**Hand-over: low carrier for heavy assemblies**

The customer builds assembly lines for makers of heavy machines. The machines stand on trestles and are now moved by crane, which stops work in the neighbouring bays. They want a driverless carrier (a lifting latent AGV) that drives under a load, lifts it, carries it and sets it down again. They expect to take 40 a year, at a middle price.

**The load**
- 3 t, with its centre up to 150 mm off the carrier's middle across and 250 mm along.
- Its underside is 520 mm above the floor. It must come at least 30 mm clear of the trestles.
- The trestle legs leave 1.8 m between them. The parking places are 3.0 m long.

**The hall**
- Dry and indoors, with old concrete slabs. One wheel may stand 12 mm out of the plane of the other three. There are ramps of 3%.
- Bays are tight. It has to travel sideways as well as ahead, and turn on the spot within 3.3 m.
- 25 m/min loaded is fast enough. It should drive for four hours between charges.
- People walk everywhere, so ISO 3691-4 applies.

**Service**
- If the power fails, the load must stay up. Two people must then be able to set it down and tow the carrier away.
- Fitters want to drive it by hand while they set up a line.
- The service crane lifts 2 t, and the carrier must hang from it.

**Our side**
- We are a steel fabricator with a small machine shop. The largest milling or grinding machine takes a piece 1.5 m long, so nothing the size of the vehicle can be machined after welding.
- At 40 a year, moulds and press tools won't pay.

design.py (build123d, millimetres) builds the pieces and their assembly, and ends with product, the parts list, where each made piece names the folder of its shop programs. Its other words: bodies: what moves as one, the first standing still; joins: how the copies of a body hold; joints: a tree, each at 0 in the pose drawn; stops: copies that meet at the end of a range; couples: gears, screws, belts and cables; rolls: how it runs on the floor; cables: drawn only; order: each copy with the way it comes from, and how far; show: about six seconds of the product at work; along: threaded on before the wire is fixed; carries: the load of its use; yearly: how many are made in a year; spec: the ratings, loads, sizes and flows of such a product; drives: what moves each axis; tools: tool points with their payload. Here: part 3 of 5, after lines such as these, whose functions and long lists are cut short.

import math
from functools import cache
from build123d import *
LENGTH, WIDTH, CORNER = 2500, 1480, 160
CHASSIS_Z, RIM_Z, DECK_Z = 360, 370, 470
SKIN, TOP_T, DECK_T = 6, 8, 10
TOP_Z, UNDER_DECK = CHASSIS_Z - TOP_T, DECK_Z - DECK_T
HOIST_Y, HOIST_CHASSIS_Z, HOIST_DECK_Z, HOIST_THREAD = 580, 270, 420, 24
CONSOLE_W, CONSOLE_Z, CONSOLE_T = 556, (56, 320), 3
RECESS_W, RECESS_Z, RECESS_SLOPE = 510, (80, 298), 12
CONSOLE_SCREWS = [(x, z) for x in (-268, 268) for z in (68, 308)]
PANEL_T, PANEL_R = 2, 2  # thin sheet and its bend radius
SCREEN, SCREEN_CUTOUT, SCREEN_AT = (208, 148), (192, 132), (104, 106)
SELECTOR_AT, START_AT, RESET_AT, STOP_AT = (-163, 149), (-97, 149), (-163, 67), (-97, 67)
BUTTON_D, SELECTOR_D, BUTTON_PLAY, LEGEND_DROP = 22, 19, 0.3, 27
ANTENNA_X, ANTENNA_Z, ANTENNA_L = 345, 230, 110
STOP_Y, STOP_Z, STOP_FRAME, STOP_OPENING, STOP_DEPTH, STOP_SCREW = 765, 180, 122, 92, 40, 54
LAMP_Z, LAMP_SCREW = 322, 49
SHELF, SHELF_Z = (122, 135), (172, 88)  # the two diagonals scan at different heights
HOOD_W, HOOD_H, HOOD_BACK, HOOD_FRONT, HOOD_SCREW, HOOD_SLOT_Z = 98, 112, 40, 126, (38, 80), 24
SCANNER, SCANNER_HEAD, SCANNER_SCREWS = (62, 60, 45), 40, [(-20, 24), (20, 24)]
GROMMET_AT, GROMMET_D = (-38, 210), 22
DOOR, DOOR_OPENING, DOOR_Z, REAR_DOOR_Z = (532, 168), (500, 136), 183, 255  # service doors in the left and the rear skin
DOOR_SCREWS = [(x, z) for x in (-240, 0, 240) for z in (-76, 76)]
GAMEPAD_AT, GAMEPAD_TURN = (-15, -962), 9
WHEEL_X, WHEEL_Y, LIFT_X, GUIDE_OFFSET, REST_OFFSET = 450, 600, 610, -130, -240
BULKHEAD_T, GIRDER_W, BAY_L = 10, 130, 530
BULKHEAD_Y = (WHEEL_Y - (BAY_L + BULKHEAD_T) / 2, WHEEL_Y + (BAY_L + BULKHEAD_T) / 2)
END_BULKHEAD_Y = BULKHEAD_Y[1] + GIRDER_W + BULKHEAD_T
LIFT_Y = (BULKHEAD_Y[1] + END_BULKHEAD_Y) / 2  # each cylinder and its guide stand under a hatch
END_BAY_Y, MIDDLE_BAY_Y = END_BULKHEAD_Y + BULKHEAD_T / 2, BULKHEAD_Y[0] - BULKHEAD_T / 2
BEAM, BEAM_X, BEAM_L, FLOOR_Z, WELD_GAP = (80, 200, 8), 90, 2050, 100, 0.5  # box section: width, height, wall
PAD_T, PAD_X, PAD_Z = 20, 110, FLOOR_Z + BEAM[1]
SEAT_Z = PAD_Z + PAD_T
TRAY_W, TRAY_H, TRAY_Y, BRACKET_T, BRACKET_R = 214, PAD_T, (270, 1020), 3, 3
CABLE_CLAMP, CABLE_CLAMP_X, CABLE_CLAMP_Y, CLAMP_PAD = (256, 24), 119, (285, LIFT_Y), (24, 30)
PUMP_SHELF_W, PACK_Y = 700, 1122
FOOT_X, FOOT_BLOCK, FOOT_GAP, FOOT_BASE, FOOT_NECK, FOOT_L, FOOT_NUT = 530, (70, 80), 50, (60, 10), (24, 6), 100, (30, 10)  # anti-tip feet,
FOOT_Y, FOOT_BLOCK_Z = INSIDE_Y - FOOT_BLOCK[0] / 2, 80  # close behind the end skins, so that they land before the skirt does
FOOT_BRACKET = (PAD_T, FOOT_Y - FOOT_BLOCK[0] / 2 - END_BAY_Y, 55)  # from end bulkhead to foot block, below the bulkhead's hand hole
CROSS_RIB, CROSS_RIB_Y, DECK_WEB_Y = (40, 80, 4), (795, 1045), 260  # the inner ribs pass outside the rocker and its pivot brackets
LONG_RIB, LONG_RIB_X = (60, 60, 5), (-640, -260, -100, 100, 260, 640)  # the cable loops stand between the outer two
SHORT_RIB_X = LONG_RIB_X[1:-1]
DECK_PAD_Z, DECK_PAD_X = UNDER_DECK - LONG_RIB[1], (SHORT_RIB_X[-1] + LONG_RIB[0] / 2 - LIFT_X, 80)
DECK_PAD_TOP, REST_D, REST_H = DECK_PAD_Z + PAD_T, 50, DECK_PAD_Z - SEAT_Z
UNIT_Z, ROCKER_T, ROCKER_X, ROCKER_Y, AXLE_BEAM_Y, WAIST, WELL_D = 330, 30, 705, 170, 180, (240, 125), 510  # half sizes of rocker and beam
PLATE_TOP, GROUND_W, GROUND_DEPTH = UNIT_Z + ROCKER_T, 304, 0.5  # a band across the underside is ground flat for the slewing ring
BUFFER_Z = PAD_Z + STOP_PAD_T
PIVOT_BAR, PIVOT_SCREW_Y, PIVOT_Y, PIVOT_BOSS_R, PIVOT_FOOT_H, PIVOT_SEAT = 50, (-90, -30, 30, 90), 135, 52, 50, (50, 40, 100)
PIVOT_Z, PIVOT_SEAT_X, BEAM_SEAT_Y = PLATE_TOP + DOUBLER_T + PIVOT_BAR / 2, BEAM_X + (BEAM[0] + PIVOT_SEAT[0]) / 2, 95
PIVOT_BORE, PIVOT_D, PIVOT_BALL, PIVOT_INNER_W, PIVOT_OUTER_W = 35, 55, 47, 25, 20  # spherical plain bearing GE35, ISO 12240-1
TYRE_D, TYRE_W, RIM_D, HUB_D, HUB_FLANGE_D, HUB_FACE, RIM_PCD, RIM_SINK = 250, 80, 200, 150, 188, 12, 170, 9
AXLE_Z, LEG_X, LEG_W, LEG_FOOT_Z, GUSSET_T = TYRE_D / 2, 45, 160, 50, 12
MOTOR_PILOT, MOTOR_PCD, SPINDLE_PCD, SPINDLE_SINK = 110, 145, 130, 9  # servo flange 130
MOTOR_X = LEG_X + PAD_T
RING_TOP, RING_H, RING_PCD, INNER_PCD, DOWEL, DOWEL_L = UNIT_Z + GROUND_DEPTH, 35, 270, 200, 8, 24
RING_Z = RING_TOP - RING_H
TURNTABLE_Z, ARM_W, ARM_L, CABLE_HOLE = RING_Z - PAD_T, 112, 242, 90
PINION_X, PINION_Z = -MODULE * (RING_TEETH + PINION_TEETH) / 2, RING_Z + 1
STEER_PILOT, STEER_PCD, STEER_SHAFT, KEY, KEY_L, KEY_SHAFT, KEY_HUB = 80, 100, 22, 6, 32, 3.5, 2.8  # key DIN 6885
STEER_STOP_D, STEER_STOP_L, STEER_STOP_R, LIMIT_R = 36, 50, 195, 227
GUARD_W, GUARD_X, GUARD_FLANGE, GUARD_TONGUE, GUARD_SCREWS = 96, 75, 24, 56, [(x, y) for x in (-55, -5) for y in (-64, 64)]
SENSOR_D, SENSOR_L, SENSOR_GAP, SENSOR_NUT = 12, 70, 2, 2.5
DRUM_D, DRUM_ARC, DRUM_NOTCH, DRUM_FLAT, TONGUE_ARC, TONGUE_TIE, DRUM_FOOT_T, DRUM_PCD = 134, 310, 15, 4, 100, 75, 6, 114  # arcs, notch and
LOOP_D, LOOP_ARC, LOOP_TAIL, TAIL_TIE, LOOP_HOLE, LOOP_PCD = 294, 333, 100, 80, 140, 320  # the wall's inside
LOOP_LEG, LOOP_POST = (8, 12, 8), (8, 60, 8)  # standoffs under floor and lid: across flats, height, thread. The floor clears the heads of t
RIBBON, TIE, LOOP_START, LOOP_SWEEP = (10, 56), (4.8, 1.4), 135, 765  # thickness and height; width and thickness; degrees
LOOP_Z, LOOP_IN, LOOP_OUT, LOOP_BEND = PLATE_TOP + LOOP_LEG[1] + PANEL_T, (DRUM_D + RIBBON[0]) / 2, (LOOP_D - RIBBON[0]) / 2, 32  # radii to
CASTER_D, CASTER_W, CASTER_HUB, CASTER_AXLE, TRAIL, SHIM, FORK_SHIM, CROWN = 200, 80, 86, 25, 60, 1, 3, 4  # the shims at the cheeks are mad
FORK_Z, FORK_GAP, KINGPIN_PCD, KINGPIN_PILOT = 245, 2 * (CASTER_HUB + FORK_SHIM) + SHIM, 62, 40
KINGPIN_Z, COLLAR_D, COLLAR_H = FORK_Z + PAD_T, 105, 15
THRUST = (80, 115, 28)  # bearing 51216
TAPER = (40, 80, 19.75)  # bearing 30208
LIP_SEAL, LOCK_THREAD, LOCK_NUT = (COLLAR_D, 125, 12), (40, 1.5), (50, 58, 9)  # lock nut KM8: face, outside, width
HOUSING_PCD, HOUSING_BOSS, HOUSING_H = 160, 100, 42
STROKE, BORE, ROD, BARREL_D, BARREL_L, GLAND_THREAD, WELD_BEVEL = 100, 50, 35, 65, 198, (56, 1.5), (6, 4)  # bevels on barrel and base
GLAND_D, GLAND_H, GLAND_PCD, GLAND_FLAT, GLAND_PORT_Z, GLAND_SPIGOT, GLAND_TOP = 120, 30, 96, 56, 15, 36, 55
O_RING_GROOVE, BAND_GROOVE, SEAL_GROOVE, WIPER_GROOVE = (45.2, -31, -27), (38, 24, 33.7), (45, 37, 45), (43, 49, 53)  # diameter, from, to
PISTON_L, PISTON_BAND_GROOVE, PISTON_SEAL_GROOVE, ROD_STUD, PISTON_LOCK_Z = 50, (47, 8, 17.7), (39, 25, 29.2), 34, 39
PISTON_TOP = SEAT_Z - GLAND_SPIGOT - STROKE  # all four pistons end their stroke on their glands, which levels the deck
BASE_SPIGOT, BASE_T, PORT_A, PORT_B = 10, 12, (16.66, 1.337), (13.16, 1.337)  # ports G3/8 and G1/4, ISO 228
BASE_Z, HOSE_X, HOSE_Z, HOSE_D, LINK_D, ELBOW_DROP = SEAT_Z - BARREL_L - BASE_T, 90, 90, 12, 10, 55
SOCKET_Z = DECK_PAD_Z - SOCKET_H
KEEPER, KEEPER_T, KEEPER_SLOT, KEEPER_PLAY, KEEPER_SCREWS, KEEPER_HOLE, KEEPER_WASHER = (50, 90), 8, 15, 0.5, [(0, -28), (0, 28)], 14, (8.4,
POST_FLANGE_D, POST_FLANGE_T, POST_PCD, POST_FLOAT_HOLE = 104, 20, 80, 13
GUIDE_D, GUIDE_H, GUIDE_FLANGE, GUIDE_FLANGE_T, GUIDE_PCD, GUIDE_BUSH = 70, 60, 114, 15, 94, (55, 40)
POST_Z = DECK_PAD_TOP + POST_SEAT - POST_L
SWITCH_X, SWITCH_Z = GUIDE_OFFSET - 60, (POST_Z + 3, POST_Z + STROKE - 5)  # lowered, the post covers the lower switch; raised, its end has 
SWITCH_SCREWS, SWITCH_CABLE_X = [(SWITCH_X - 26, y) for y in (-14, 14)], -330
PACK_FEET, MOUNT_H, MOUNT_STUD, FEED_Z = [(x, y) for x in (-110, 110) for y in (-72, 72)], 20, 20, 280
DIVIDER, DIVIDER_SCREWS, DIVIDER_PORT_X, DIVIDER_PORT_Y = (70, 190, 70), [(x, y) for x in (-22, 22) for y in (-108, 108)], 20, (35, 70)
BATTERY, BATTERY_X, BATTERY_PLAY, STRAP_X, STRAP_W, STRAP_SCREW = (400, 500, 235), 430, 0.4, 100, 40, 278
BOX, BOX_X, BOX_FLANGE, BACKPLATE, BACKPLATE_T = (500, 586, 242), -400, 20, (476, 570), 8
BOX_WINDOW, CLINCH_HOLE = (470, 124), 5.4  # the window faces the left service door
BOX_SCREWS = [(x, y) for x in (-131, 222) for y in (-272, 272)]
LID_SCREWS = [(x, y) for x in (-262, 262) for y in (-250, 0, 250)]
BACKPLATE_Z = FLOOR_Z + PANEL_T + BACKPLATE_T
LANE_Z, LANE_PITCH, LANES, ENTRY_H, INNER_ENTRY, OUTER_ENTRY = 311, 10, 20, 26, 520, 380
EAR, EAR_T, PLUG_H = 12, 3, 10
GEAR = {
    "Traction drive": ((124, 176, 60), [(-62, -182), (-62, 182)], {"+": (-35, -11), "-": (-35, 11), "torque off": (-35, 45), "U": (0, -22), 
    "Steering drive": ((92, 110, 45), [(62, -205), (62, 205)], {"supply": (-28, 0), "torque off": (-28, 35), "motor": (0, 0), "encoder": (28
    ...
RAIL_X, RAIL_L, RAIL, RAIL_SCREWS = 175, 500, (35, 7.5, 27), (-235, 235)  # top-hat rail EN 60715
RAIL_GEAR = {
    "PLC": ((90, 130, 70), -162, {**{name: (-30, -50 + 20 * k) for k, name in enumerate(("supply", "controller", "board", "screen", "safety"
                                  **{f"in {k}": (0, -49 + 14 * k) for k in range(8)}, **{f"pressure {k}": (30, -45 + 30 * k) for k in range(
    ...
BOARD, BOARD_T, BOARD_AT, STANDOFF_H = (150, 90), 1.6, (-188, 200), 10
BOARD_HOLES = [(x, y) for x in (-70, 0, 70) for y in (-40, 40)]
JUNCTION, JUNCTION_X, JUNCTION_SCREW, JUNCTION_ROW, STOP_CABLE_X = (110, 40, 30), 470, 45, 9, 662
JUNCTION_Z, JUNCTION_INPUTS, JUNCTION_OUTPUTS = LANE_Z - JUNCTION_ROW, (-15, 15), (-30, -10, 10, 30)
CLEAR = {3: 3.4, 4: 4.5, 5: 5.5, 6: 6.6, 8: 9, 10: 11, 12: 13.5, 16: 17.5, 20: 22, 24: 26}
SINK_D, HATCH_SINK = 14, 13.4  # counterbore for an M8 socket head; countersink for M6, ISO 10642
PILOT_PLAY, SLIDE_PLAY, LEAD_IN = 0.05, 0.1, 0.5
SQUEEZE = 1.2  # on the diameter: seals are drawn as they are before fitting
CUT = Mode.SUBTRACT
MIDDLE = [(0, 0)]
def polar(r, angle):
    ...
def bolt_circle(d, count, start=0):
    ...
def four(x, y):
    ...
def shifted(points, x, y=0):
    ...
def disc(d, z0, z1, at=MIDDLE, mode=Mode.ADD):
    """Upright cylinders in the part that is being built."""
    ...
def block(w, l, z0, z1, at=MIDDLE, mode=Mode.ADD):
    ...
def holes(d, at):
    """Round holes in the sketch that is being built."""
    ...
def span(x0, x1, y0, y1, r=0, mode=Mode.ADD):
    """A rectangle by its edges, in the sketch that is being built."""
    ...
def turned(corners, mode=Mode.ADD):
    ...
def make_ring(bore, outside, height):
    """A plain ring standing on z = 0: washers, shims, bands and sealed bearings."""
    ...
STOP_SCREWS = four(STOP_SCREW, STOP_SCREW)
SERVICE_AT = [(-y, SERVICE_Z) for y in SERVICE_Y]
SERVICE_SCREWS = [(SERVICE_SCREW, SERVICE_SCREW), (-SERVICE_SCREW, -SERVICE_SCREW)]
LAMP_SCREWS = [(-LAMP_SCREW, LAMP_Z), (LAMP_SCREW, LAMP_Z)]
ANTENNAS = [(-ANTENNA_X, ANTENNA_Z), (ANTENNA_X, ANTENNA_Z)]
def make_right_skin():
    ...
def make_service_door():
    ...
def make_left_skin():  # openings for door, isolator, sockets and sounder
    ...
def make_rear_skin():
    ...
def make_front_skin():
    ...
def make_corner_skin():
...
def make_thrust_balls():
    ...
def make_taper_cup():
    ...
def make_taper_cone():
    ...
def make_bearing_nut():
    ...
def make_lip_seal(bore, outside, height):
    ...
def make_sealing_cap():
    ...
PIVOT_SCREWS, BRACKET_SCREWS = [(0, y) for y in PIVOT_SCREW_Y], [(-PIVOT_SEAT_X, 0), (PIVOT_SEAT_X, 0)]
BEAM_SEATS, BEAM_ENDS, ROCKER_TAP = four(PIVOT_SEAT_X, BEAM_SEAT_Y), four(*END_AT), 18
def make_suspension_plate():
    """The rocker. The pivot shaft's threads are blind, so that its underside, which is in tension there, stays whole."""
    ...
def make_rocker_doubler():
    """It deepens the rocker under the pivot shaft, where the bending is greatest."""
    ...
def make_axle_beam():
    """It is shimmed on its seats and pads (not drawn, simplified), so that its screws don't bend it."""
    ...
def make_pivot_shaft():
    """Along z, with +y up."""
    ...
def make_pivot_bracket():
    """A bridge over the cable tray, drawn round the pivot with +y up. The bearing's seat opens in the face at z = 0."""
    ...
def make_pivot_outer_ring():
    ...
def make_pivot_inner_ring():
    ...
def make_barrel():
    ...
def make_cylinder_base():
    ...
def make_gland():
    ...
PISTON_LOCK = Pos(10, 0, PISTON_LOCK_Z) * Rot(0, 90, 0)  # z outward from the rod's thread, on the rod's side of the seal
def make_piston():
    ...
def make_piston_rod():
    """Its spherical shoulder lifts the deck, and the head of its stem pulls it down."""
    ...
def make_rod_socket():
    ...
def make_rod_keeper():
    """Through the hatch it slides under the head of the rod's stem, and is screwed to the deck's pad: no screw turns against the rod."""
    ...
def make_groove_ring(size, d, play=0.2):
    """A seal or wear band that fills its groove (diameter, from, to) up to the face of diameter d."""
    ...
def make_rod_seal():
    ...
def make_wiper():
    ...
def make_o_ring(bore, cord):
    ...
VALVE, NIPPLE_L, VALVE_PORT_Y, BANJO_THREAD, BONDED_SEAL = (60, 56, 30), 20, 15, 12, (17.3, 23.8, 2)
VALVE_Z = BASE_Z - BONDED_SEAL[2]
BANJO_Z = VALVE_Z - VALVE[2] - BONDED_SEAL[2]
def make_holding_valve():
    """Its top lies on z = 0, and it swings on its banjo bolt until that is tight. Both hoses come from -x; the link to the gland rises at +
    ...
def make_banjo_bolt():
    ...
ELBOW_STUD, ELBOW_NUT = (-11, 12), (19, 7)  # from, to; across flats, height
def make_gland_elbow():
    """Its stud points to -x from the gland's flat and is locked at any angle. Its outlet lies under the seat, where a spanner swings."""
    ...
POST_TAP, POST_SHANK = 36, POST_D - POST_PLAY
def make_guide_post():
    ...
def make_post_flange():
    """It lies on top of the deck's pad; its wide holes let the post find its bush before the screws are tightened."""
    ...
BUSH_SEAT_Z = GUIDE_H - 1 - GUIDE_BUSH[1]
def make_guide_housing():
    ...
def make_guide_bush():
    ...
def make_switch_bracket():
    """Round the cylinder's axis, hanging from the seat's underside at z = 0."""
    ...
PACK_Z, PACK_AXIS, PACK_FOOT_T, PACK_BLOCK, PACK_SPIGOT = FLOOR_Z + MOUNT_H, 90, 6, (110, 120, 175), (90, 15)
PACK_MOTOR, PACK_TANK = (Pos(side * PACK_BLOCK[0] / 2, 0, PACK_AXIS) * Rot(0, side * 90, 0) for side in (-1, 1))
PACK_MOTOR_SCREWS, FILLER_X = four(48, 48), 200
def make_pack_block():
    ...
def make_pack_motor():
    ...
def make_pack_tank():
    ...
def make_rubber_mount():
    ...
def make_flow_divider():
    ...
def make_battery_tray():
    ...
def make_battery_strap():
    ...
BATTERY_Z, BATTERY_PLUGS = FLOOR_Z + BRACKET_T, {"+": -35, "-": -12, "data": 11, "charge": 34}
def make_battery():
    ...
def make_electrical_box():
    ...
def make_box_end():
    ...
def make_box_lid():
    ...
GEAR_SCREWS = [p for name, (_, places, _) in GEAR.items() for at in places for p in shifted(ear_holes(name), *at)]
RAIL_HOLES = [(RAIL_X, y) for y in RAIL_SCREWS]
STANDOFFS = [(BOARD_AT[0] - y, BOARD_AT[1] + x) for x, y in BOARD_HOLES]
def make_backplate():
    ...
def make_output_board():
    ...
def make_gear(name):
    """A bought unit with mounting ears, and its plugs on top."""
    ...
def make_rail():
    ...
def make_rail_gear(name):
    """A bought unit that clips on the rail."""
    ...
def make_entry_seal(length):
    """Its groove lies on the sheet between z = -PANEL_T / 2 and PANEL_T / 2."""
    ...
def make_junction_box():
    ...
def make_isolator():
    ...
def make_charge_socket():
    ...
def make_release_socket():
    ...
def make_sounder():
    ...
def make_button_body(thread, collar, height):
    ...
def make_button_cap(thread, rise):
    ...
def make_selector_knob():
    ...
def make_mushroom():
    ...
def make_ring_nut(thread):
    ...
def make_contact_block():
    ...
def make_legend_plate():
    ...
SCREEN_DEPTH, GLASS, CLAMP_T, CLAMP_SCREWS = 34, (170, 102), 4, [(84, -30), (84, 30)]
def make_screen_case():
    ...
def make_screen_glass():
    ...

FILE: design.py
def make_screen_clamp():
    with BuildPart() as clamp:
        block(6, 90, -SCREEN_DEPTH, -PANEL_T, [(SCREEN_CUTOUT[0] / 2 + 4, 0)])
        block(28, 90, -SCREEN_DEPTH - CLAMP_T, -SCREEN_DEPTH, [(SCREEN_CUTOUT[0] / 2 - 7, 0)])
        disc(CLEAR[4], -SCREEN_DEPTH - CLAMP_T, -SCREEN_DEPTH, CLAMP_SCREWS, CUT)
    return clamp.part


def make_antenna():
    with BuildPart() as antenna:
        turned([(0, -16), (12, -16), (12, 0), (19, 0), (19, 9, 1.5), (13, 12), (12, 30), (10, ANTENNA_L), (0, ANTENNA_L)])
        fillet(antenna.edges().group_by(Axis.Z)[-1], 3)
    return antenna.part


LAMP_LENS, LAMP_BASE_T, LAMP_SKIRT, LAMP_CROWN = (84, 46), 6, 22, ((62, 34), (36, 20), 12)  # crown: foot, top, height


def make_lamp_base():
    with BuildPart() as base:
        with BuildSketch() as plan:
            Polygon((-60, 0), (-26, -26), (26, -26), (60, 0), (26, 26), (-26, 26), align=None)
            fillet(plan.vertices().filter_by(lambda v: abs(v.Y) < 1), 7)
            fillet(plan.vertices().filter_by(lambda v: abs(v.Y) > 25), 24)
            holes(CLEAR[4], [(-LAMP_SCREW, 0), (LAMP_SCREW, 0)])
        extrude(amount=LAMP_BASE_T)
    return base.part


def make_lamp_lens():
    """An oval skirt under a crown of five flat facets."""
    foot, top, height = LAMP_CROWN
    with BuildPart() as lens:
        with BuildSketch(Plane.XY.offset(LAMP_BASE_T)):
            SlotOverall(*LAMP_LENS)
        extrude(amount=LAMP_SKIRT)
        fillet(lens.edges().group_by(Axis.Z)[-1], 3)
        for size, z in ((foot, 0), (top, height)):
            with BuildSketch(Plane.XY.offset(LAMP_BASE_T + LAMP_SKIRT + z)):
                Rectangle(*size)
        loft()
    return lens.part


def make_scanner_base():
    """z up from its foot, with its back on y = 0."""
    w, l, h = SCANNER
    with BuildPart() as base:
        with BuildSketch() as plan:
            span(-w / 2, w / 2, -l, 0)
            fillet(plan.vertices().group_by(Axis.Y)[0], 8)
        extrude(amount=h)
        chamfer(base.edges().group_by(Axis.Z)[-1], 1.5)
        chamfer(base.edges().group_by(Axis.Z)[0], BRACKET_R)
        block(4, 16, h - 2, h + SCANNER_HEAD, [(side * (w / 2 - 2), -8) for side in (-1, 1)])  # posts beside the blind sector
        with Locations(Rot(90, 0, 0)):
            disc(4, 0, 8, shifted(SCANNER_SCREWS, 0, -BRACKET_T), CUT)
        with Locations(Pos(w / 2, -18, 14) * Rot(0, 90, 0)):
            disc(8, -4, 0, mode=CUT)  # service socket
    return base.part


def make_scanner_head():
    w, l, h = SCANNER
    with BuildPart() as head:
        turned([(0, 0), (44, 0), (54, SCANNER_HEAD - 6), (54, SCANNER_HEAD, 2), (0, SCANNER_HEAD)])  # window
        with BuildSketch():
            RectangleRounded(w - 10, l - 6, 5)
        extrude(amount=3)
        block(w - 14, 10, 0, SCANNER_HEAD, [(0, l / 2 - 8)])  # the blind sector
    return head.part


def make_grommet(plate):
    with BuildPart() as grommet:
        turned([(16, -plate - 2), (GROMMET_D, -plate - 2), (GROMMET_D + 2, -plate), (GROMMET_D, -plate), (GROMMET_D, 0), (GROMMET_D + 5, 0), (GROMMET_D + 5, 2), (16, 2)])
    return grommet.part


EYE_Z, EYE_R, EYE_WIRE, LINK_WIRE, LINK_R, LINK_L = 42, 14, 13, 11, 17, 28
HOIST_STUD, HOIST_FLATS, HOIST_COLLAR_D = 34, 38, 44


def make_hoist_swivel():
    with BuildPart() as swivel:
        turned([(0, -HOIST_STUD), (HOIST_THREAD, -HOIST_STUD, 1.5), (HOIST_THREAD, 0), (HOIST_COLLAR_D, 0, 1), (HOIST_COLLAR_D, 9, 1), (36, 9), (36, 26), (30, 31), (0, 31)])
        with BuildSketch(Plane.XY.offset(9)):
            RegularPolygon(HOIST_FLATS / 2, 6, major_radius=False)
        extrude(amount=14)
        with Locations(Pos(0, 0, EYE_Z) * Rot(0, 90, 0)):
            Torus(EYE_R, EYE_WIRE / 2)
    return swivel.part


def make_hoist_link():
    """It hangs from its top, which lies at the origin."""
    with BuildPart() as link:
        with BuildSketch(Plane.XZ.offset(LINK_R)):
            with Locations((-LINK_R, 0), (LINK_R, 0)):
                Circle(LINK_WIRE / 2)
        extrude(amount=LINK_L)
        for y, arc in ((-LINK_R, -180), (-LINK_R - LINK_L, 180)):
            with BuildSketch(Plane.XZ.offset(-y)):
                with Locations((-LINK_R, 0)):
                    Circle(LINK_WIRE / 2)
            revolve(axis=Axis((0, y, 0), (0, 0, math.copysign(1, arc))), revolution_arc=180)
    return link.part


# Gamepad: z up from the deck, its grips toward -y
GRIP_ROWS = [(46, 46, 30, 14, 13), (30, 50, 28, 21, 21), (4, 54, 25, 21, 23), (-22, 58, 18, 18, 19), (-39, 60, 13, 13, 13), (-46, 61, 11, 6, 6)]  # y, x, z, half width, half height
STICKS, FACE_Z, CLUSTER = [(-22, -4), (22, -4)], 50, (44, 24)


@cache
def gamepad_body():
    with BuildPart() as body:
        for z, w, l in ((16, 108, 40), (26, 126, 56), (42, 128, 56), (FACE_Z, 120, 48)):
            with BuildSketch(Plane.XY.offset(z)):
                with Locations((0, 23)):
                    RectangleRounded(w, l, l / 2 - 4)
        loft()
        for side in (-1, 1):
            for y, x, z, a, b in GRIP_ROWS:
                with BuildSketch(Plane.XZ.offset(-y)):
                    with Locations((side * x, z)):
                        Ellipse(a, b)
            loft()
        disc(36, 20, FACE_Z + 1, STICKS)
        block(58, 32, 0, 22, [(0, 26)])  # battery cover
        split(bisect_by=Plane.XY)
    return body.part


def gamepad_parting():
    """All that belongs to the upper shell."""
    with BuildPart() as upper:
        with BuildSketch(Plane.YZ):
            Polygon((-60, 3), (-14, 27), (60, 33), (60, 70), (-60, 70), align=None)
        extrude(amount=90, both=True)
        with BuildSketch():
            Polygon((-66, -60), (66, -60), (61, 20), (70, 60), (-70, 60), (-61, 20), align=None)
        extrude(amount=70, mode=Mode.INTERSECT)
    return upper.part


def make_gamepad_shell(mode):
    with BuildPart() as shell:
        add(gamepad_body())
        add(gamepad_parting(), mode=mode)
    return shell.part


def make_gamepad_stick():
    with BuildPart() as stick:
        turned([(0, 0), (22, 0), (18, 3), (9, 5), (9, 9), (20, 10), (20, 13, 1.5), (0, 15)])
    return stick.part


def make_gamepad_cross():
    with BuildPart() as cross:
        disc(25, 0, 2)
        block(24, 8, 2, 4)
        block(8, 24, 2, 4)
    return cross.part


def make_gamepad_button():
    with BuildPart() as button:
        disc(10, 0, 4)
        fillet(button.edges().group_by(Axis.Z)[-1], 2)
    return button.part


def make_gamepad_key():
    with BuildPart() as key:
        with BuildSketch():
            SlotOverall(9, 5)
        extrude(amount=2)
        fillet(key.edges().group_by(Axis.Z)[-1], 1)
    return key.part


# ================= Standard fasteners: the bearing face lies on z = 0

CAP_HEADS = {3: (5.5, 2.5), 4: (7, 3), 5: (8.5, 4), 6: (10, 5), 8: (13, 6), 10: (16, 8), 12: (18, 10), 16: (24, 14)}  # head, key
BUTTON_HEADS = {4: (7.6, 2.2, 2.5), 5: (9.5, 2.75, 3), 8: (14, 4.4, 5)}  # head, height, key
LOCK_NUTS = {5: (8, 4.7, 6.2), 8: (13, 6.8, 9.2), 20: (30, 18, 24)}  # across flats, body, height


def hexagon(across, z0, z1, mode=Mode.ADD):
    with BuildSketch(Plane.XY.offset(z0)) as section:
        RegularPolygon(across / 2, 6, major_radius=False)
    extrude(section.sketch, amount=z1 - z0, mode=mode)


@cache
def make_cap_screw(d, length):
    head, key = CAP_HEADS[d]
    with BuildPart() as screw:
        turned([(0, -length), (d, -length), (d, 0), (head, 0), (head, d, d / 10), (0, d)])
        hexagon(key, 0.45 * d, d, CUT)
    return screw.part


@cache
def make_button_screw(d, length):
    head, height, key = BUTTON_HEADS[d]
    with BuildPart() as screw:
        turned([(0, -length), (d, -length), (d, 0), (head, 0), (head, 0.15 * height), (0.85 * head, 0.6 * height), (0.5 * head, height), (0, height)])
        hexagon(key, 0.4 * height, height, CUT)
    return screw.part


def make_hatch_screw():
    """Countersunk: its top lies on z = 0."""
    with BuildPart() as screw:
        turned([(0, -16), (6, -16), (6, (6 - HATCH_SINK) / 2), (HATCH_SINK, 0), (0, 0)])
        hexagon(4, -2.6, 0, CUT)
    return screw.part


def make_set_screw(length):
    with BuildPart() as screw:
        disc(6, -length, 0)
        hexagon(3, -3, 0, CUT)
    return screw.part


@cache
def make_thin_nut(d, across, height):
    with BuildPart() as nut:
        hexagon(across, 0, height)
        disc(d, 0, height, mode=CUT)
    return nut.part


@cache
def make_lock_nut(d):
    across, body, height = LOCK_NUTS[d]
    with BuildPart() as nut:
        hexagon(across, 0, body)
        disc(0.93 * across, body, height)
        disc(d, 0, height, mode=CUT)
    return nut.part


def make_clinch_nut():
    with BuildPart() as nut:
        turned([(4, -0.9), (CLINCH_HOLE, -0.9), (CLINCH_HOLE, 0), (7.9, 0), (7.9, 2), (4, 2)])
    return nut.part


def make_dowel():
    with BuildPart() as dowel:
        turned([(0, 0), (DOWEL, 0, 0.8), (DOWEL, DOWEL_L, 0.8), (0, DOWEL_L)])
    return dowel.part


def make_standoff(d, across, height, thread):
    with BuildPart() as standoff:
        hexagon(across, 0, height)
        disc(d, -thread, 0)
        disc(d, height - thread, height, mode=CUT)
    return standoff.part


# ================= Places

UP, DOWN, HERE, FLIP = (0, 0, 1), (0, 0, -1), Location(), Rot(180, 0, 0)
BOTH_ENDS = [HERE, Rot(0, 0, 180)]
ALONG_X, ALONG_Y = Location(SECTION_PLANE), Rot(90, 0, 0)  # z along the vehicle's X, and along its -Y


def wall(x, y, angle):
    """A wall's outer face through (x, y) that looks out at this angle."""
    nx, ny = polar(1, angle)
    return Location(Plane((x, y, 0), x_dir=(-ny, nx, 0), z_dir=(nx, ny, 0)))


def spots(frames, points=MIDDLE, z=0, turn=HERE):
    """The same points in each of several frames."""
    return [frame * Pos(x, y, z) * turn for frame in frames for x, y in points]


def copies(piece, *where, **how):
    return [place * piece for place in spots(*where, **how)]


CORNER_AT = four((WIDTH - CORNER) / 2, (LENGTH - CORNER) / 2)
RIGHT, LEFT, FRONT, REAR = wall(WIDTH / 2, 0, 0), wall(-WIDTH / 2, 0, 180), wall(0, -LENGTH / 2, -90), wall(0, LENGTH / 2, 90)
SIDES, CORNERS = [RIGHT, LEFT], [wall(x, y, 90 * k - 45) for k, (x, y) in enumerate(CORNER_AT)]
SHELVES = [corner * Pos(0, SHELF_Z[k % 2], 0) * Rot(-90, 0, 0) for k, corner in enumerate(CORNERS)]
SCANNERS = spots(SHELVES, [(0, -HOOD_BACK - BRACKET_T)], BRACKET_T)
LAMPS, STOP_BOXES = spots(CORNERS, [(0, LAMP_Z)]), spots(SIDES, [(-STOP_Y, STOP_Z), (STOP_Y, STOP_Z)])
CHASSIS_HOISTS, DECK_HOISTS = (spots(SIDES, [(-HOIST_Y, z), (HOIST_Y, z)]) for z in (HOIST_CHASSIS_Z, HOIST_DECK_Z))
CONSOLE, SERVICE = FRONT * PANEL, spots([LEFT], SERVICE_AT)

SELECTOR, START, RESET, CONSOLE_STOP, SCREEN_PLACE = spots([CONSOLE], [SELECTOR_AT, START_AT, RESET_AT, STOP_AT, SCREEN_AT])
STOP_BUTTONS = [*spots(STOP_BOXES, z=-STOP_DEPTH), CONSOLE_STOP]
DOORS, CABLE_CLAMPS = [LEFT * Pos(0, DOOR_Z, 0), REAR * Pos(0, REAR_DOOR_Z, 0)], spots(BOTH_ENDS, [(0, -y) for y in CABLE_CLAMP_Y], SEAT_Z)
STOP_CABLE_HOLES = [wall(x, y, math.copysign(90, y)) * Pos(0, STOP_Z, 0) for middle in (END_BULKHEAD_Y, BULKHEAD_Y[1]) for x, y in four(STOP_CABLE_X, middle + BULKHEAD_T / 2)]
JUNCTIONS = [wall(x, y, math.copysign(90, y)) * Pos(0, JUNCTION_Z, 0) for x, y in four(JUNCTION_X, END_BAY_Y)]
CARRIERS, WHEEL_WELLS = spots(BOTH_ENDS, [(0, -WHEEL_Y)]), spots(BOTH_ENDS, [(WHEEL_X, -WHEEL_Y), (WHEEL_X, WHEEL_Y)])
(ROCKER, AXLE_BEAM), FRONT_WELLS, REAR_WELLS = CARRIERS, WHEEL_WELLS[::3], WHEEL_WELLS[1:3]
BRIDGES = [ROCKER * turn * Pos(0, PIVOT_Y + ROCKER_T / 2, 0) for turn in BOTH_ENDS]
SEATS = spots(BRIDGES, BRACKET_SCREWS, UNIT_Z) + spots([AXLE_BEAM], BEAM_SEATS, UNIT_Z)
FEET = spots([HERE], four(FOOT_X, FOOT_Y))
PIVOTS = spots(BRIDGES, [(0, -ROCKER_T / 2)], PIVOT_Z, ALONG_Y)
DRIVES = spots(CARRIERS, [(-WHEEL_X, 0)])
TAIL = Rot(0, 0, LOOP_START - 90)  # the ribbon leaves its loop along this frame's +x, at y = LOOP_OUT
LOOP_TIES = [drive * Pos(0, 0, LOOP_Z) * tie for drive in DRIVES for tie in (TAIL * Pos(TAIL_TIE, LOOP_OUT), Pos(*TONGUE_AT) * Rot(0, 0, TONGUE_TIE - 90) * Pos(0, -LOOP_BEND))]
AXLES, GEAR_MOTORS = spots(DRIVES, z=AXLE_Z, turn=ALONG_X), spots(DRIVES, [(PINION_X, 0)], TURNTABLE_Z)
HUB_BEARINGS = [axle * Pos(0, 0, z) * turn for axle in AXLES for z, turn in zip(CUP_BACKS, (FLIP, HERE))]
CASTERS = [Pos(WHEEL_X, -WHEEL_Y, 0), Pos(-WHEEL_X, WHEEL_Y, 0)]
CASTER_AXLES = spots(CASTERS, [(0, TRAIL)], CASTER_D / 2, ALONG_X)
CASTER_WHEELS = [axle * Pos(0, 0, z) for axle in CASTER_AXLES for z in (-SHIM / 2 - CASTER_HUB, SHIM / 2)]
AXLE_ENDS = [axle * turn * Pos(0, 0, FORK_GAP / 2 + GUSSET_T) for axle in CASTER_AXLES for turn in (HERE, FLIP)]
LIFTS = spots(BOTH_ENDS, [(LIFT_X, -LIFT_Y), (LIFT_X, LIFT_Y)])
GUIDES, GLANDS, PISTONS = spots(LIFTS, GUIDE_AT), spots(LIFTS, z=SEAT_Z), spots(LIFTS, z=PISTON_TOP - PISTON_L)
DECK_PADS = [lift * Pos(0, 0, z) * turn for lift, (z, turn) in zip(LIFTS, [(DECK_PAD_TOP, FLIP), (DECK_PAD_Z, HERE)] * 2)]
SWITCH_FACE, WATCHED = GUIDE_OFFSET - POST_SHANK / 2 - SENSOR_GAP, LIFTS[::2]  # the ends of two opposite posts are watched
LIFT_SWITCHES = [lift * Pos(SWITCH_FACE, 0, z) * Rot(0, -90, 0) for lift in WATCHED for z in SWITCH_Z]
STEER_SWITCHES = spots(DRIVES, LIMITS, RING_Z + SENSOR_GAP)
PACK, BOX_PLACE, BATTERY_PLACE = Pos(0, PACK_Y, PACK_Z), Pos(BOX_X, 0, FLOOR_Z), Pos(BATTERY_X, 0, BATTERY_Z)
BACKPLATE_TOP = Pos(BOX_X, 0, BACKPLATE_Z)
BOARD_PLACE = BACKPLATE_TOP * Pos(*BOARD_AT, STANDOFF_H) * Rot(0, 0, 90)
GAMEPAD = Pos(*GAMEPAD_AT, DECK_Z) * Rot(0, 0, GAMEPAD_TURN)
GAMEPAD_BUTTONS = spots([GAMEPAD * Pos(*CLUSTER, FACE_Z)], bolt_circle(22, 4))
COLLAR, SELECTOR_COLLAR = (28, 7), (22, 4)  # diameter, height
WASHER_T, PINION_WASHER_T, POST_WASHER = 3, 1.5, (10.5, 20, 2)


def gear_copies(name):
    return copies(make_gear(name), [BACKPLATE_TOP], GEAR[name][1])


def on_rail(name):
    return BACKPLATE_TOP * Pos(RAIL_X, RAIL_GEAR[name][1], 0) * make_rail_gear(name)


if __name__ == "__main__":
    assembly = Compound(children=[
        # Chassis weldment
        Pos(0, 0, FLOOR_Z - TOP_T) * make_belly_plate(),  # Belly plate-1
        *copies(make_main_beam(), BOTH_ENDS, [(BEAM_X, 0)], FLOOR_Z + BEAM[1] / 2, ALONG_Y),  # Main beam
        *copies(make_beam_diaphragm(), BOTH_ENDS, [(BEAM_X, -BEAM_L / 2), (-BEAM_X, -BEAM_L / 2)], FLOOR_Z + BEAM[1] / 2, ALONG_Y),  # Beam diaphragm
        *copies(make_bulkhead(), BOTH_ENDS, [(0, BULKHEAD_T / 2 - y) for y in BULKHEAD_Y], 0, ALONG_Y),  # Bulkhead
        *copies(make_end_bulkhead(), BOTH_ENDS, [(0, BULKHEAD_T / 2 - END_BULKHEAD_Y)], 0, ALONG_Y),  # End bulkhead
        *copies(make_stop_pad(), FRONT_WELLS, z=PAD_Z),  # Stop pad
        *copies(make_beam_pad(), REAR_WELLS, z=PAD_Z),  # Beam pad
        *copies(make_pivot_seat(), SEATS),  # Pivot seat
        *copies(make_foot_block(), FEET, z=FOOT_BLOCK_Z),  # Foot block
        *copies(make_foot_bracket(), [HERE], four(FOOT_X, END_BAY_Y + FOOT_BRACKET[1] / 2), FOOT_BLOCK_Z),  # Foot bracket
        *copies(make_cylinder_seat(), LIFTS, z=PAD_Z),  # Cylinder seat
        *copies(make_cable_tray(), BOTH_ENDS, [(0, -sum(TRAY_Y) / 2)], PAD_Z),  # Cable tray
        *copies(make_clamp_pad(), CABLE_CLAMPS[::2], CABLE_CLAMP_SCREWS, -TRAY_H),  # Clamp pad
        Pos(0, PACK_Y, FLOOR_Z - TOP_T) * make_pump_shelf(),  # Pump shelf-1
        RIGHT * make_right_skin(),  # Right skin-1
        LEFT * make_left_skin(),  # Left skin-1
        FRONT * make_front_skin(),  # Front skin-1
        REAR * make_rear_skin(),  # Rear skin-1
        *copies(make_corner_skin(), CORNERS),  # Corner skin
        Pos(0, 0, TOP_Z) * make_chassis_top(),  # Chassis top-1
        *copies(make_scanner_shelf(), SHELVES),  # Scanner shelf
        *copies(make_hoist_block(), CHASSIS_HOISTS + spots(DECK_HOISTS, turn=Rot(0, 0, 180)), z=-SKIN),  # Hoist block
        *copies(make_rest_pad(), LIFTS, REST_AT, SEAT_Z),  # Rest pad
        *copies(make_cap_screw(8, 90), LIFTS, REST_AT, DECK_PAD_Z - 9),  # Rest pad screw
        *copies(make_foot(), FEET, z=FOOT_GAP),  # Anti-tip foot
        *copies(make_thin_nut(20, *FOOT_NUT), FEET, z=FOOT_BLOCK_Z, turn=FLIP),  # Foot nut
        Pos(0, 0, CHASSIS_Z) * make_safety_edge(),  # Safety edge-1
        # Deck
        Pos(0, 0, UNDER_DECK) * make_deck_plate(),  # Deck plate-1
        *copies(make_side_rim(), SIDES),  # Side rim
        *copies(make_end_rim(), [FRONT, REAR]),  # End rim
        *copies(make_corner_rim(), CORNERS),  # Corner rim
        *copies(make_cross_rib(), BOTH_ENDS, [(0, -y) for y in CROSS_RIB_Y], UNDER_DECK - CROSS_RIB[1] / 2, ALONG_X),  # Cross rib
        *copies(make_middle_rib(), [HERE], [(x, 0) for x in LONG_RIB_X], UNDER_DECK - LONG_RIB[1] / 2, ALONG_Y),  # Middle rib
        *copies(make_short_rib(), BOTH_ENDS, [(x, -sum(CROSS_RIB_Y) / 2) for x in SHORT_RIB_X], UNDER_DECK - LONG_RIB[1] / 2, ALONG_Y),  # Short rib
        *copies(make_deck_web(), BOTH_ENDS, [(0, BULKHEAD_T / 2 - DECK_WEB_Y)], UNDER_DECK, ALONG_Y),  # Deck web
        *copies(make_deck_pad(), DECK_PADS),  # Deck pad
        *copies(make_hatch_ledge(), [HERE], HATCHES, UNDER_DECK - SKIN),  # Hatch ledge
        *copies(make_hatch(), [HERE], HATCHES, UNDER_DECK),  # Hatch
        *copies(make_hatch_screw(), spots([HERE], HATCHES), HATCH_SCREWS, DECK_Z),  # Hatch screw
        # Suspension
        ROCKER * Pos(0, 0, UNIT_Z) * make_suspension_plate(),  # Suspension plate-1
        ROCKER * Pos(0, 0, PLATE_TOP) * make_rocker_doubler(),  # Rocker doubler-1
        ROCKER * Pos(0, 0, PIVOT_Z) * ALONG_Y * make_pivot_shaft(),  # Pivot shaft-1
        *copies(make_cap_screw(16, 80), [ROCKER], PIVOT_SCREWS, PIVOT_Z + PIVOT_BAR / 2),  # Pivot shaft screw
        *copies(make_pivot_bracket(), PIVOTS),  # Pivot bracket
        *copies(make_pivot_outer_ring(), PIVOTS, z=-PIVOT_OUTER_W / 2),  # Pivot outer ring
        *copies(make_pivot_inner_ring(), PIVOTS, z=-PIVOT_OUTER_W / 2),  # Pivot inner ring
        *copies(make_cap_screw(16, 80), BRIDGES, BRACKET_SCREWS, UNIT_Z + PIVOT_FOOT_H),  # Pivot bracket screw
        *copies(make_buffer(), FRONT_WELLS, PAD_POINTS, BUFFER_Z),  # Rocker buffer
        AXLE_BEAM * Pos(0, 0, UNIT_Z) * make_axle_beam(),  # Axle beam-1
        *copies(make_cap_screw(16, 55), [AXLE_BEAM], BEAM_SEATS + BEAM_ENDS, PLATE_TOP),  # Beam screw
        *copies(make_steering_stop(), DRIVES, STEER_STOPS, UNIT_Z - STEER_STOP_L),  # Steering stop
        *copies(make_cap_screw(12, 70), DRIVES, STEER_STOPS, UNIT_Z - STEER_STOP_L, FLIP),  # Steering stop screw
        *copies(make_proximity_switch(), STEER_SWITCHES + LIFT_SWITCHES),  # Proximity switch
        *copies(make_thin_nut(SENSOR_D, 15, SENSOR_NUT), spots(DRIVES, LIMITS, UNIT_Z, FLIP) + spots(LIFT_SWITCHES, z=SWITCH_FACE - SWITCH_X - BRACKET_T / 2, turn=FLIP)),  # Switch nut
        *copies(make_thin_nut(SENSOR_D, 15, SENSOR_NUT), spots(DRIVES, LIMITS, PLATE_TOP) + spots(LIFT_SWITCHES, z=SWITCH_FACE - SWITCH_X + BRACKET_T / 2)),  # Switch lock nut
        # Steering
        *copies(make_slewing_outer_ring(), DRIVES, z=RING_Z),  # Slewing outer ring
        *copies(make_slewing_inner_ring(), DRIVES, z=RING_Z),  # Slewing inner ring
        *copies(make_slewing_seal(), DRIVES, z=RING_Z + 1),  # Slewing seal
        *copies(make_cap_screw(10, 50), DRIVES, RING_SCREWS, PLATE_TOP),  # Outer ring screw
        *copies(make_cap_screw(10, 40), DRIVES, INNER_SCREWS, TURNTABLE_Z, FLIP),  # Inner ring screw
        *copies(make_dowel(), DRIVES, RING_DOWELS, RING_TOP - DOWEL_L / 2 + 1),  # Outer ring dowel
        *copies(make_dowel(), DRIVES, INNER_DOWELS, RING_Z - DOWEL_L / 2 - 1),  # Inner ring dowel
        *copies(make_turntable(), DRIVES, z=TURNTABLE_Z),  # Turntable
        *copies(make_drive_leg(), AXLES, z=LEG_X),  # Drive leg
        *copies(make_leg_gusset(), DRIVES, [(GUSSET_X, LEG_W / 2 + GUSSET_T), (GUSSET_X, -LEG_W / 2)], TURNTABLE_Z, ALONG_Y),  # Leg gusset
        *copies(make_turntable_liner(), DRIVES, z=TURNTABLE_Z),  # Turntable liner
        *copies(make_drum_foot(), DRIVES, z=RING_Z),  # Drum foot
        *copies(make_loop_drum(), DRIVES, z=RING_Z + DRUM_FOOT_T),  # Loop drum
        *copies(make_cap_screw(5, 16), DRIVES, DRUM_SCREWS, RING_Z + DRUM_FOOT_T),  # Drum screw
        *copies(make_loop_plate(), [drive * Pos(0, 0, z) for drive in DRIVES for z in (LOOP_Z - PANEL_T, LOOP_Z + LOOP_POST[1])]),  # Loop plate
        *copies(make_loop_wall(), DRIVES, z=LOOP_Z, turn=TAIL),  # Loop wall
        *copies(make_standoff(5, *LOOP_LEG), DRIVES, LOOP_SCREWS, PLATE_TOP),  # Loop leg
        *copies(make_standoff(5, *LOOP_POST), DRIVES, LOOP_SCREWS, LOOP_Z),  # Loop post
        *copies(make_button_screw(5, 8), DRIVES, LOOP_SCREWS, LOOP_Z + LOOP_POST[1] + PANEL_T),  # Loop screw
        *copies(make_loop_tie(), LOOP_TIES),  # Loop tie
        *copies(make_cable_guard(), DRIVES, z=TURNTABLE_Z),  # Cable guard
        *copies(make_foam(GUARD_TONGUE), [drive * Pos(x, 0, TURNTABLE_Z - n * FOAM_T) for drive in DRIVES for n in (2, 1) for x in (-GUARD_FOAM_X, GUARD_FOAM_X)], turn=Rot(0, 0, 90)),  # Guard foam
        *copies(make_cap_screw(5, 12), DRIVES, GUARD_SCREWS, TURNTABLE_Z - PANEL_T, FLIP),  # Guard screw
        *copies(make_steering_reducer(), GEAR_MOTORS),  # Steering reducer
        *copies(make_steering_shaft(), GEAR_MOTORS),  # Steering shaft
        *copies(make_steering_case(), GEAR_MOTORS),  # Steering motor case
        *copies(make_steering_stator(), GEAR_MOTORS),  # Steering stator
        *copies(make_steering_rotor(), GEAR_MOTORS),  # Steering rotor
        *copies(make_steering_encoder(), GEAR_MOTORS),  # Steering encoder
        *copies(make_cap_screw(6, 30), GEAR_MOTORS, STEER_SCREWS, -12, FLIP),  # Steering motor screw
        *copies(make_key(), GEAR_MOTORS, [(STEER_SHAFT / 2 - KEY_SHAFT, 0)], KEY_Z, Rot(0, 90, 0)),  # Pinion key
        *copies(make_pinion(), GEAR_MOTORS, z=SHOULDER_Z),  # Pinion
        *copies(make_ring(8.4, 30, PINION_WASHER_T), GEAR_MOTORS, z=SHOULDER_Z + PINION_L),  # Pinion washer
        *copies(make_button_screw(8, 16), GEAR_MOTORS, z=SHOULDER_Z + PINION_L + PINION_WASHER_T),  # Pinion screw
        # Traction
        *copies(make_hub_spindle(), AXLES),  # Hub spindle
        *copies(make_hub(), AXLES),  # Hub
        *copies(make_hub_input(), AXLES),  # Hub input
        *copies(make_hub_cone(), HUB_BEARINGS),  # Hub bearing
        *copies(make_hub_cup(), HUB_BEARINGS),  # Hub bearing cup
        *copies(make_lip_seal(*HUB_SEAL), AXLES, z=HUB_SEAL_Z + HUB_SEAL[2], turn=FLIP),  # Hub seal
        *copies(make_cap_screw(8, 25), AXLES, SPINDLE_SCREWS, MOTOR_X - SPINDLE_SINK),  # Spindle screw
        *copies(make_wheel_rim(), AXLES),  # Wheel rim
        *copies(make_tyre_band(), AXLES, z=-TYRE_W / 2),  # Tyre band
        *copies(make_tyre(), AXLES, z=-TYRE_W / 2),  # Tyre
        *copies(make_cap_screw(8, 55), AXLES, RIM_SCREWS, RIM_SINK - TYRE_W / 2, FLIP),  # Rim screw
        *copies(make_traction_case(), AXLES),  # Traction motor case
        *copies(make_traction_stator(), AXLES),  # Traction stator
        *copies(make_traction_rotor(), AXLES),  # Traction rotor
        *copies(make_ring(*MOTOR_BEARING), [axle * Pos(0, 0, z) for axle in AXLES for z in MOTOR_BEARING_Z]),  # Motor bearing
        *copies(make_brake_body(), AXLES),  # Brake
        *copies(make_brake_disc(), AXLES),  # Brake disc
        *copies(make_traction_encoder(), AXLES),  # Traction encoder
        *copies(make_cap_screw(8, 30), AXLES, MOTOR_SCREWS, MOTOR_X + 12),  # Traction motor screw
        *copies(make_set_screw(8), [axle * SET_SCREW for axle in AXLES], z=8),  # Input set screw
        # Casters
        *copies(make_caster_plate(), CASTERS, z=FORK_Z),  # Caster plate
        *copies(make_caster_cheek(), [axle * Pos(0, 0, z) for axle in CASTER_AXLES for z in (FORK_GAP / 2, -FORK_GAP / 2 - GUSSET_T)]),  # Caster cheek
        *copies(make_kingpin(), CASTERS, z=KINGPIN_Z),  # Kingpin
        *copies(make_cap_screw(10, 40), CASTERS, KINGPIN_SCREWS, FORK_Z, FLIP),  # Kingpin screw
        *copies(make_caster_axle(), CASTER_AXLES),  # Caster axle
        *copies(make_ring(CASTER_AXLE, 35, SHIM), CASTER_AXLES, z=-SHIM / 2),  # Wheel shim
        *copies(make_ring(CASTER_AXLE, 35, FORK_SHIM), AXLE_ENDS, z=-GUSSET_T - FORK_SHIM),  # Fork shim
        *copies(make_ring(21, 37, WASHER_T), AXLE_ENDS),  # Axle washer
        *copies(make_lock_nut(20), AXLE_ENDS, z=WASHER_T),  # Axle nut
        *copies(make_caster_bearings(), CASTER_WHEELS),  # Caster wheel bearings
        *copies(make_caster_centre(), CASTER_WHEELS),  # Caster wheel centre
        *copies(make_caster_tread(), CASTER_WHEELS),  # Caster tread
        *copies(make_swivel_housing(), CASTERS, z=UNIT_Z),  # Swivel housing
        *copies(make_thrust_washer(THRUST[0]), CASTERS, z=KINGPIN_Z + COLLAR_H),  # Thrust shaft washer
        *copies(make_thrust_balls(), CASTERS, z=KINGPIN_Z + COLLAR_H + THRUST[2] / 2),  # Thrust balls
        *copies(make_thrust_washer(THRUST[0] + 2), CASTERS, z=UNIT_Z + THRUST_SEAT, turn=FLIP),  # Thrust housing washer
        *copies(make_taper_cup(), CASTERS, z=UNIT_Z),  # Taper cup
        *copies(make_taper_cone(), CASTERS, z=UNIT_Z),  # Taper cone
        *copies(make_bearing_nut(), CASTERS, z=UNIT_Z + TAPER[2]),  # Bearing nut
        *copies(make_lip_seal(*LIP_SEAL), CASTERS, z=UNIT_Z + SKIRT_END),  # Swivel seal
        *copies(make_sealing_cap(), CASTERS, z=UNIT_Z + HOUSING_H - 10),  # Sealing cap
        *copies(make_cap_screw(16, 50), CASTERS, HOUSING_SCREWS, PLATE_TOP),  # Caster screw
        # Lift cylinders
        *copies(make_barrel(), GLANDS),  # Barrel
        *copies(make_cylinder_base(), LIFTS, z=BASE_Z),  # Cylinder base
        *copies(make_gland(), GLANDS),  # Gland
        *copies(make_o_ring(45, 3), GLANDS, z=sum(O_RING_GROOVE[1:]) / 2),  # Gland O-ring
        *copies(make_groove_ring(BAND_GROOVE, ROD), GLANDS, z=BAND_GROOVE[1]),  # Rod wear band
        *copies(make_rod_seal(), GLANDS, z=SEAL_GROOVE[1] + 0.5),  # Rod seal
        *copies(make_wiper(), GLANDS, z=WIPER_GROOVE[1]),  # Wiper
        *copies(make_piston(), PISTONS),  # Piston
        *copies(make_groove_ring(PISTON_BAND_GROOVE, BORE - SLIDE_PLAY), PISTONS, z=PISTON_BAND_GROOVE[1]),  # Piston wear band
        *copies(make_groove_ring(PISTON_SEAL_GROOVE, BORE + SQUEEZE), PISTONS, z=PISTON_SEAL_GROOVE[1]),  # Piston seal
        *copies(make_piston_rod(), LIFTS, z=PISTON_TOP),  # Piston rod
        *copies(make_set_screw(12), [piston * PISTON_LOCK for piston in PISTONS], z=12),  # Piston set screw
        *copies(make_cap_screw(12, 50), GLANDS, GLAND_SCREWS, GLAND_H),  # Gland screw
        *copies(make_gland_elbow(), GLANDS, [(GLAND_FLAT, 0)], GLAND_PORT_Z),  # Gland elbow
        *copies(make_thin_nut(PORT_B[0], *ELBOW_NUT), GLANDS, [(GLAND_FLAT, 0)], GLAND_PORT_Z, Rot(0, 90, 0)),  # Elbow nut
        *copies(make_holding_valve(), LIFTS, z=VALVE_Z),  # Holding valve
        *copies(make_ring(*BONDED_SEAL), [lift * Pos(0, 0, z) for lift in LIFTS for z in (VALVE_Z, BANJO_Z)]),  # Banjo seal
        *copies(make_banjo_bolt(), LIFTS, z=BANJO_Z),  # Banjo bolt
        *copies(make_rod_socket(), LIFTS, z=SOCKET_Z),  # Rod socket
        *copies(make_rod_keeper(), LIFTS, z=DECK_PAD_TOP),  # Rod keeper
        *copies(make_ring(*KEEPER_WASHER), LIFTS, KEEPER_SCREWS, DECK_PAD_TOP + KEEPER_T),  # Keeper washer
        *copies(make_cap_screw(8, 25), LIFTS, KEEPER_SCREWS, DECK_PAD_TOP + KEEPER_T + KEEPER_WASHER[2]),  # Keeper screw

        # Guides
        *copies(make_guide_housing(), GUIDES, z=SEAT_Z),  # Guide housing
        *copies(make_guide_bush(), GUIDES, z=SEAT_Z + BUSH_SEAT_Z),  # Guide bush
        *copies(make_cap_screw(10, 35), GUIDES, GUIDE_SCREWS, SEAT_Z + GUIDE_FLANGE_T),  # Guide screw
        *copies(make_guide_post(), GUIDES, z=POST_Z),  # Guide post
        *copies(make_post_flange(), GUIDES, z=DECK_PAD_TOP),  # Post flange
        *copies(make_cap_screw(16, 45), GUIDES, z=DECK_PAD_TOP + POST_FLANGE_T),  # Post screw
        *copies(make_ring(*POST_WASHER), GUIDES, POST_SCREWS, DECK_PAD_TOP + POST_FLANGE_T),  # Post flange washer
        *copies(make_cap_screw(10, 40), GUIDES, POST_SCREWS, DECK_PAD_TOP + POST_FLANGE_T + POST_WASHER[2]),  # Post flange screw
        *copies(make_switch_bracket(), WATCHED, z=PAD_Z),  # Switch bracket
        *copies(make_cap_screw(6, 16), WATCHED, SWITCH_SCREWS, PAD_Z - BRACKET_T, FLIP),  # Switch bracket screw
        *copies(make_grommet(PAD_T), WATCHED, [(SWITCH_CABLE_X, 0)], SEAT_Z),  # Seat grommet
        # Hydraulic supply
        PACK * make_pack_block(),  # Pump block-1
        PACK * make_pack_motor(),  # Pump motor-1
        PACK * make_pack_tank(),  # Oil tank-1
        *copies(make_cap_screw(6, 20), [PACK * PACK_MOTOR], PACK_MOTOR_SCREWS, 8),  # Pump motor screw
        *copies(make_rubber_mount(), [PACK], PACK_FEET, -MOUNT_H),  # Rubber mount
        *copies(make_lock_nut(8), spots([PACK], PACK_FEET, -MOUNT_H - TOP_T, FLIP) + spots([PACK], PACK_FEET, PACK_FOOT_T)),  # Pump nut
        Pos(0, 0, FLOOR_Z) * make_flow_divider(),  # Flow divider-1
        *copies(make_cap_screw(8, 16), [HERE], DIVIDER_SCREWS, FLOOR_Z + 8),  # Divider screw
        # Battery and electrical box
        Pos(BATTERY_X, 0, FLOOR_Z) * make_battery_tray(),  # Battery tray-1
        BATTERY_PLACE * make_battery(),  # Battery-1
        *copies(make_battery_strap(), [BATTERY_PLACE], [(-STRAP_X, 0), (STRAP_X, 0)]),  # Battery strap
        *copies(make_cap_screw(8, 16), [BATTERY_PLACE], STRAP_SCREWS, BRACKET_T),  # Strap screw
        BOX_PLACE * make_electrical_box(),  # Electrical box-1
        *copies(make_box_end(), [BOX_PLACE * turn for turn in BOTH_ENDS], [(0, -BOX[1] / 2)], 0, ALONG_Y),  # Box end
        Pos(BOX_X + (BOX[0] - PANEL_T) / 2, 0, LANE_Z) * ALONG_X * make_entry_seal(INNER_ENTRY),  # Inner entry seal-1
        Pos(BOX_X - (BOX[0] - PANEL_T) / 2, 0, LANE_Z) * ALONG_X * make_entry_seal(OUTER_ENTRY),  # Outer entry seal-1
        BOX_PLACE * Pos(0, 0, BOX[2]) * make_box_lid(),  # Box lid-1
        *copies(make_clinch_nut(), [BOX_PLACE], LID_SCREWS, BOX[2] - PANEL_T, FLIP),  # Lid nut
        *copies(make_button_screw(4, 8), [BOX_PLACE], LID_SCREWS, BOX[2] + PANEL_T),  # Lid screw
        BOX_PLACE * Pos(0, 0, PANEL_T) * make_backplate(),  # Backplate-1
        *copies(make_cap_screw(6, 20), [BACKPLATE_TOP], BOX_SCREWS),  # Box screw
        *gear_copies("Traction drive"),  # Traction drive
        *gear_copies("Steering drive"),  # Steering drive
        *gear_copies("Main fuse"),  # Main fuse
        *gear_copies("Control fuse"),  # Control fuse
        *gear_copies("Contactor"),  # Contactor
        *gear_copies("Bus block"),  # Bus block
        *gear_copies("Precharge resistor"),  # Precharge resistor
        *gear_copies("Converter"),  # Converter
        *gear_copies("Vehicle controller"),  # Vehicle controller
        *copies(make_cap_screw(4, 10), [BACKPLATE_TOP], GEAR_SCREWS, EAR_T),  # Unit screw
        BACKPLATE_TOP * Pos(RAIL_X, 0, 0) * make_rail(),  # Top-hat rail-1
        *copies(make_button_screw(4, 8), [BACKPLATE_TOP], RAIL_HOLES, 1),  # Rail screw
        on_rail("PLC"),  # PLC-1
        on_rail("Safety relay"),  # Safety relay-1
        on_rail("Field controller"),  # Field controller-1
        on_rail("Radio"),  # Radio-1
        on_rail("Terminal row"),  # Terminal row-1
        on_rail("Release relay"),  # Release relay-1
        on_rail("Precharge timer"),  # Precharge timer-1
        *copies(make_standoff(3, 5.5, STANDOFF_H, 6), [BACKPLATE_TOP], STANDOFFS),  # Standoff
        BOARD_PLACE * make_output_board(),  # Output board-1
        *copies(make_cap_screw(3, 6), [BOARD_PLACE], BOARD_HOLES, BOARD_T),  # Board screw
        *copies(make_junction_box(), JUNCTIONS),  # Junction box
        *copies(make_cap_screw(5, 12), JUNCTIONS, [(-JUNCTION_SCREW, 0), (JUNCTION_SCREW, 0)], 6),  # Junction screw
        *copies(make_grommet(BULKHEAD_T), STOP_CABLE_HOLES),  # Bulkhead grommet
        *copies(make_foam(TRAY_W - 4 * BRACKET_T), [clamp * Pos(0, 0, -n * FOAM_T) for clamp in CABLE_CLAMPS for n in (2, 1)]),  # Clamp foam
        *copies(make_cable_clamp(), CABLE_CLAMPS),  # Cable clamp
        *copies(make_cap_screw(6, 16), CABLE_CLAMPS, CABLE_CLAMP_SCREWS, BRACKET_T),  # Cable clamp screw
        SERVICE[0] * make_isolator(),  # Isolator-1
        SERVICE[1] * make_charge_socket(),  # Charge socket-1
        SERVICE[2] * make_sounder(),  # Sounder-1
        SERVICE[3] * make_release_socket(),  # Release socket-1
        *copies(make_button_screw(5, 12), SERVICE, SERVICE_SCREWS, 5),  # Service screw
        *copies(make_service_door(), DOORS),  # Service door
        *copies(make_button_screw(5, 10), DOORS, DOOR_SCREWS, CONSOLE_T),  # Door screw
        # Console and stop boxes
        FRONT * make_console_frame(),  # Console frame-1
        FRONT * make_console_panel(),  # Console panel-1
        *copies(make_console_cheek(), [FRONT], [(RECESS_W / 2, 0), (-RECESS_W / 2 - PANEL_T, 0)], 0, ALONG_X),  # Console cheek
        *copies(make_button_screw(5, 10), [FRONT], CONSOLE_SCREWS, CONSOLE_T),  # Console screw
        SCREEN_PLACE * make_screen_case(),  # Touchscreen-1
        SCREEN_PLACE * make_screen_glass(),  # Screen glass-1
        *copies(make_screen_clamp(), [SCREEN_PLACE * turn for turn in BOTH_ENDS]),  # Screen clamp
        *copies(make_cap_screw(4, 12), [SCREEN_PLACE], four(*CLAMP_SCREWS[1]), -SCREEN_DEPTH - CLAMP_T, FLIP),  # Screen screw
        *copies(make_stop_frame(), STOP_BOXES),  # Stop frame
        *copies(make_stop_tray(), STOP_BOXES),  # Stop tray
        *copies(make_button_screw(4, 8), STOP_BOXES, STOP_SCREWS, PANEL_T),  # Stop frame screw
        *copies(make_button_body(BUTTON_D, *COLLAR), STOP_BUTTONS),  # Stop button
        *copies(make_mushroom(), STOP_BUTTONS, z=COLLAR[1]),  # Mushroom
        START * make_button_body(BUTTON_D, *COLLAR),  # Start button-1
        START * Pos(0, 0, COLLAR[1]) * make_button_cap(BUTTON_D, 3),  # Start lens-1
        RESET * make_button_body(BUTTON_D, *COLLAR),  # Reset button-1
        RESET * Pos(0, 0, COLLAR[1]) * make_button_cap(BUTTON_D, 3),  # Reset cap-1
        SELECTOR * make_button_body(SELECTOR_D, *SELECTOR_COLLAR),  # Selector-1
        SELECTOR * Pos(0, 0, SELECTOR_COLLAR[1]) * make_selector_knob(),  # Selector knob-1
        *copies(make_ring_nut(BUTTON_D), STOP_BUTTONS),  # Stop collar
        *copies(make_contact_block(), STOP_BUTTONS),  # Stop contacts
        START * make_ring_nut(BUTTON_D),  # Start collar-1
        START * make_contact_block(),  # Start contacts-1
        RESET * make_ring_nut(BUTTON_D),  # Reset collar-1
        RESET * make_contact_block(),  # Reset contacts-1
        SELECTOR * make_ring_nut(SELECTOR_D),  # Selector collar-1
        SELECTOR * make_contact_block(),  # Selector contacts-1
        *copies(make_legend_plate(), [SELECTOR, START, RESET, CONSOLE_STOP], [(0, -LEGEND_DROP)]),  # Legend plate
        *copies(make_antenna(), [FRONT], ANTENNAS),  # Antenna
        *copies(make_thin_nut(12, 15, SENSOR_NUT), [FRONT], ANTENNAS, -SKIN, FLIP),  # Antenna nut
        # Corners and sides
        *copies(make_lamp_base(), LAMPS),  # Lamp base
        *copies(make_lamp_lens(), LAMPS),  # Lamp lens
        *copies(make_button_screw(4, 12), CORNERS, LAMP_SCREWS, LAMP_BASE_T),  # Lamp screw
        *copies(make_grommet(SKIN), CORNERS, [GROMMET_AT]),  # Grommet
        *copies(make_scanner_hood(), SHELVES),  # Scanner hood
        *copies(make_button_screw(5, 16), SHELVES, HOOD_SCREWS, -SKIN, FLIP),  # Hood screw
        *copies(make_lock_nut(5), SHELVES, HOOD_SCREWS, BRACKET_T),  # Hood nut
        *copies(make_scanner_base(), SCANNERS),  # Scanner
        *copies(make_scanner_head(), SCANNERS, [(0, -SCANNER[1] / 2)], SCANNER[2]),  # Scanner head
        *copies(make_button_screw(4, 8), spots(SHELVES, turn=ALONG_Y), SCANNER_SCREWS, HOOD_BACK, FLIP),  # Scanner screw
        *copies(make_hoist_swivel(), CHASSIS_HOISTS + DECK_HOISTS),  # Hoist swivel
        *copies(make_hoist_link(), CHASSIS_HOISTS + DECK_HOISTS, [(0, (EYE_WIRE + LINK_WIRE) / 2 - EYE_R + 0.1)], EYE_Z),  # Hoist link
        # Gamepad
        GAMEPAD * make_gamepad_shell(Mode.SUBTRACT),  # Gamepad lower shell-1
        GAMEPAD * make_gamepad_shell(Mode.INTERSECT),  # Gamepad upper shell-1
        *copies(make_gamepad_stick(), [GAMEPAD], STICKS, FACE_Z + 1),  # Gamepad stick
        GAMEPAD * Pos(-CLUSTER[0], CLUSTER[1], FACE_Z) * make_gamepad_cross(),  # Gamepad cross-1
        GAMEPAD_BUTTONS[0] * make_gamepad_button(),  # Gamepad red button-1
        GAMEPAD_BUTTONS[1] * make_gamepad_button(),  # Gamepad yellow button-1
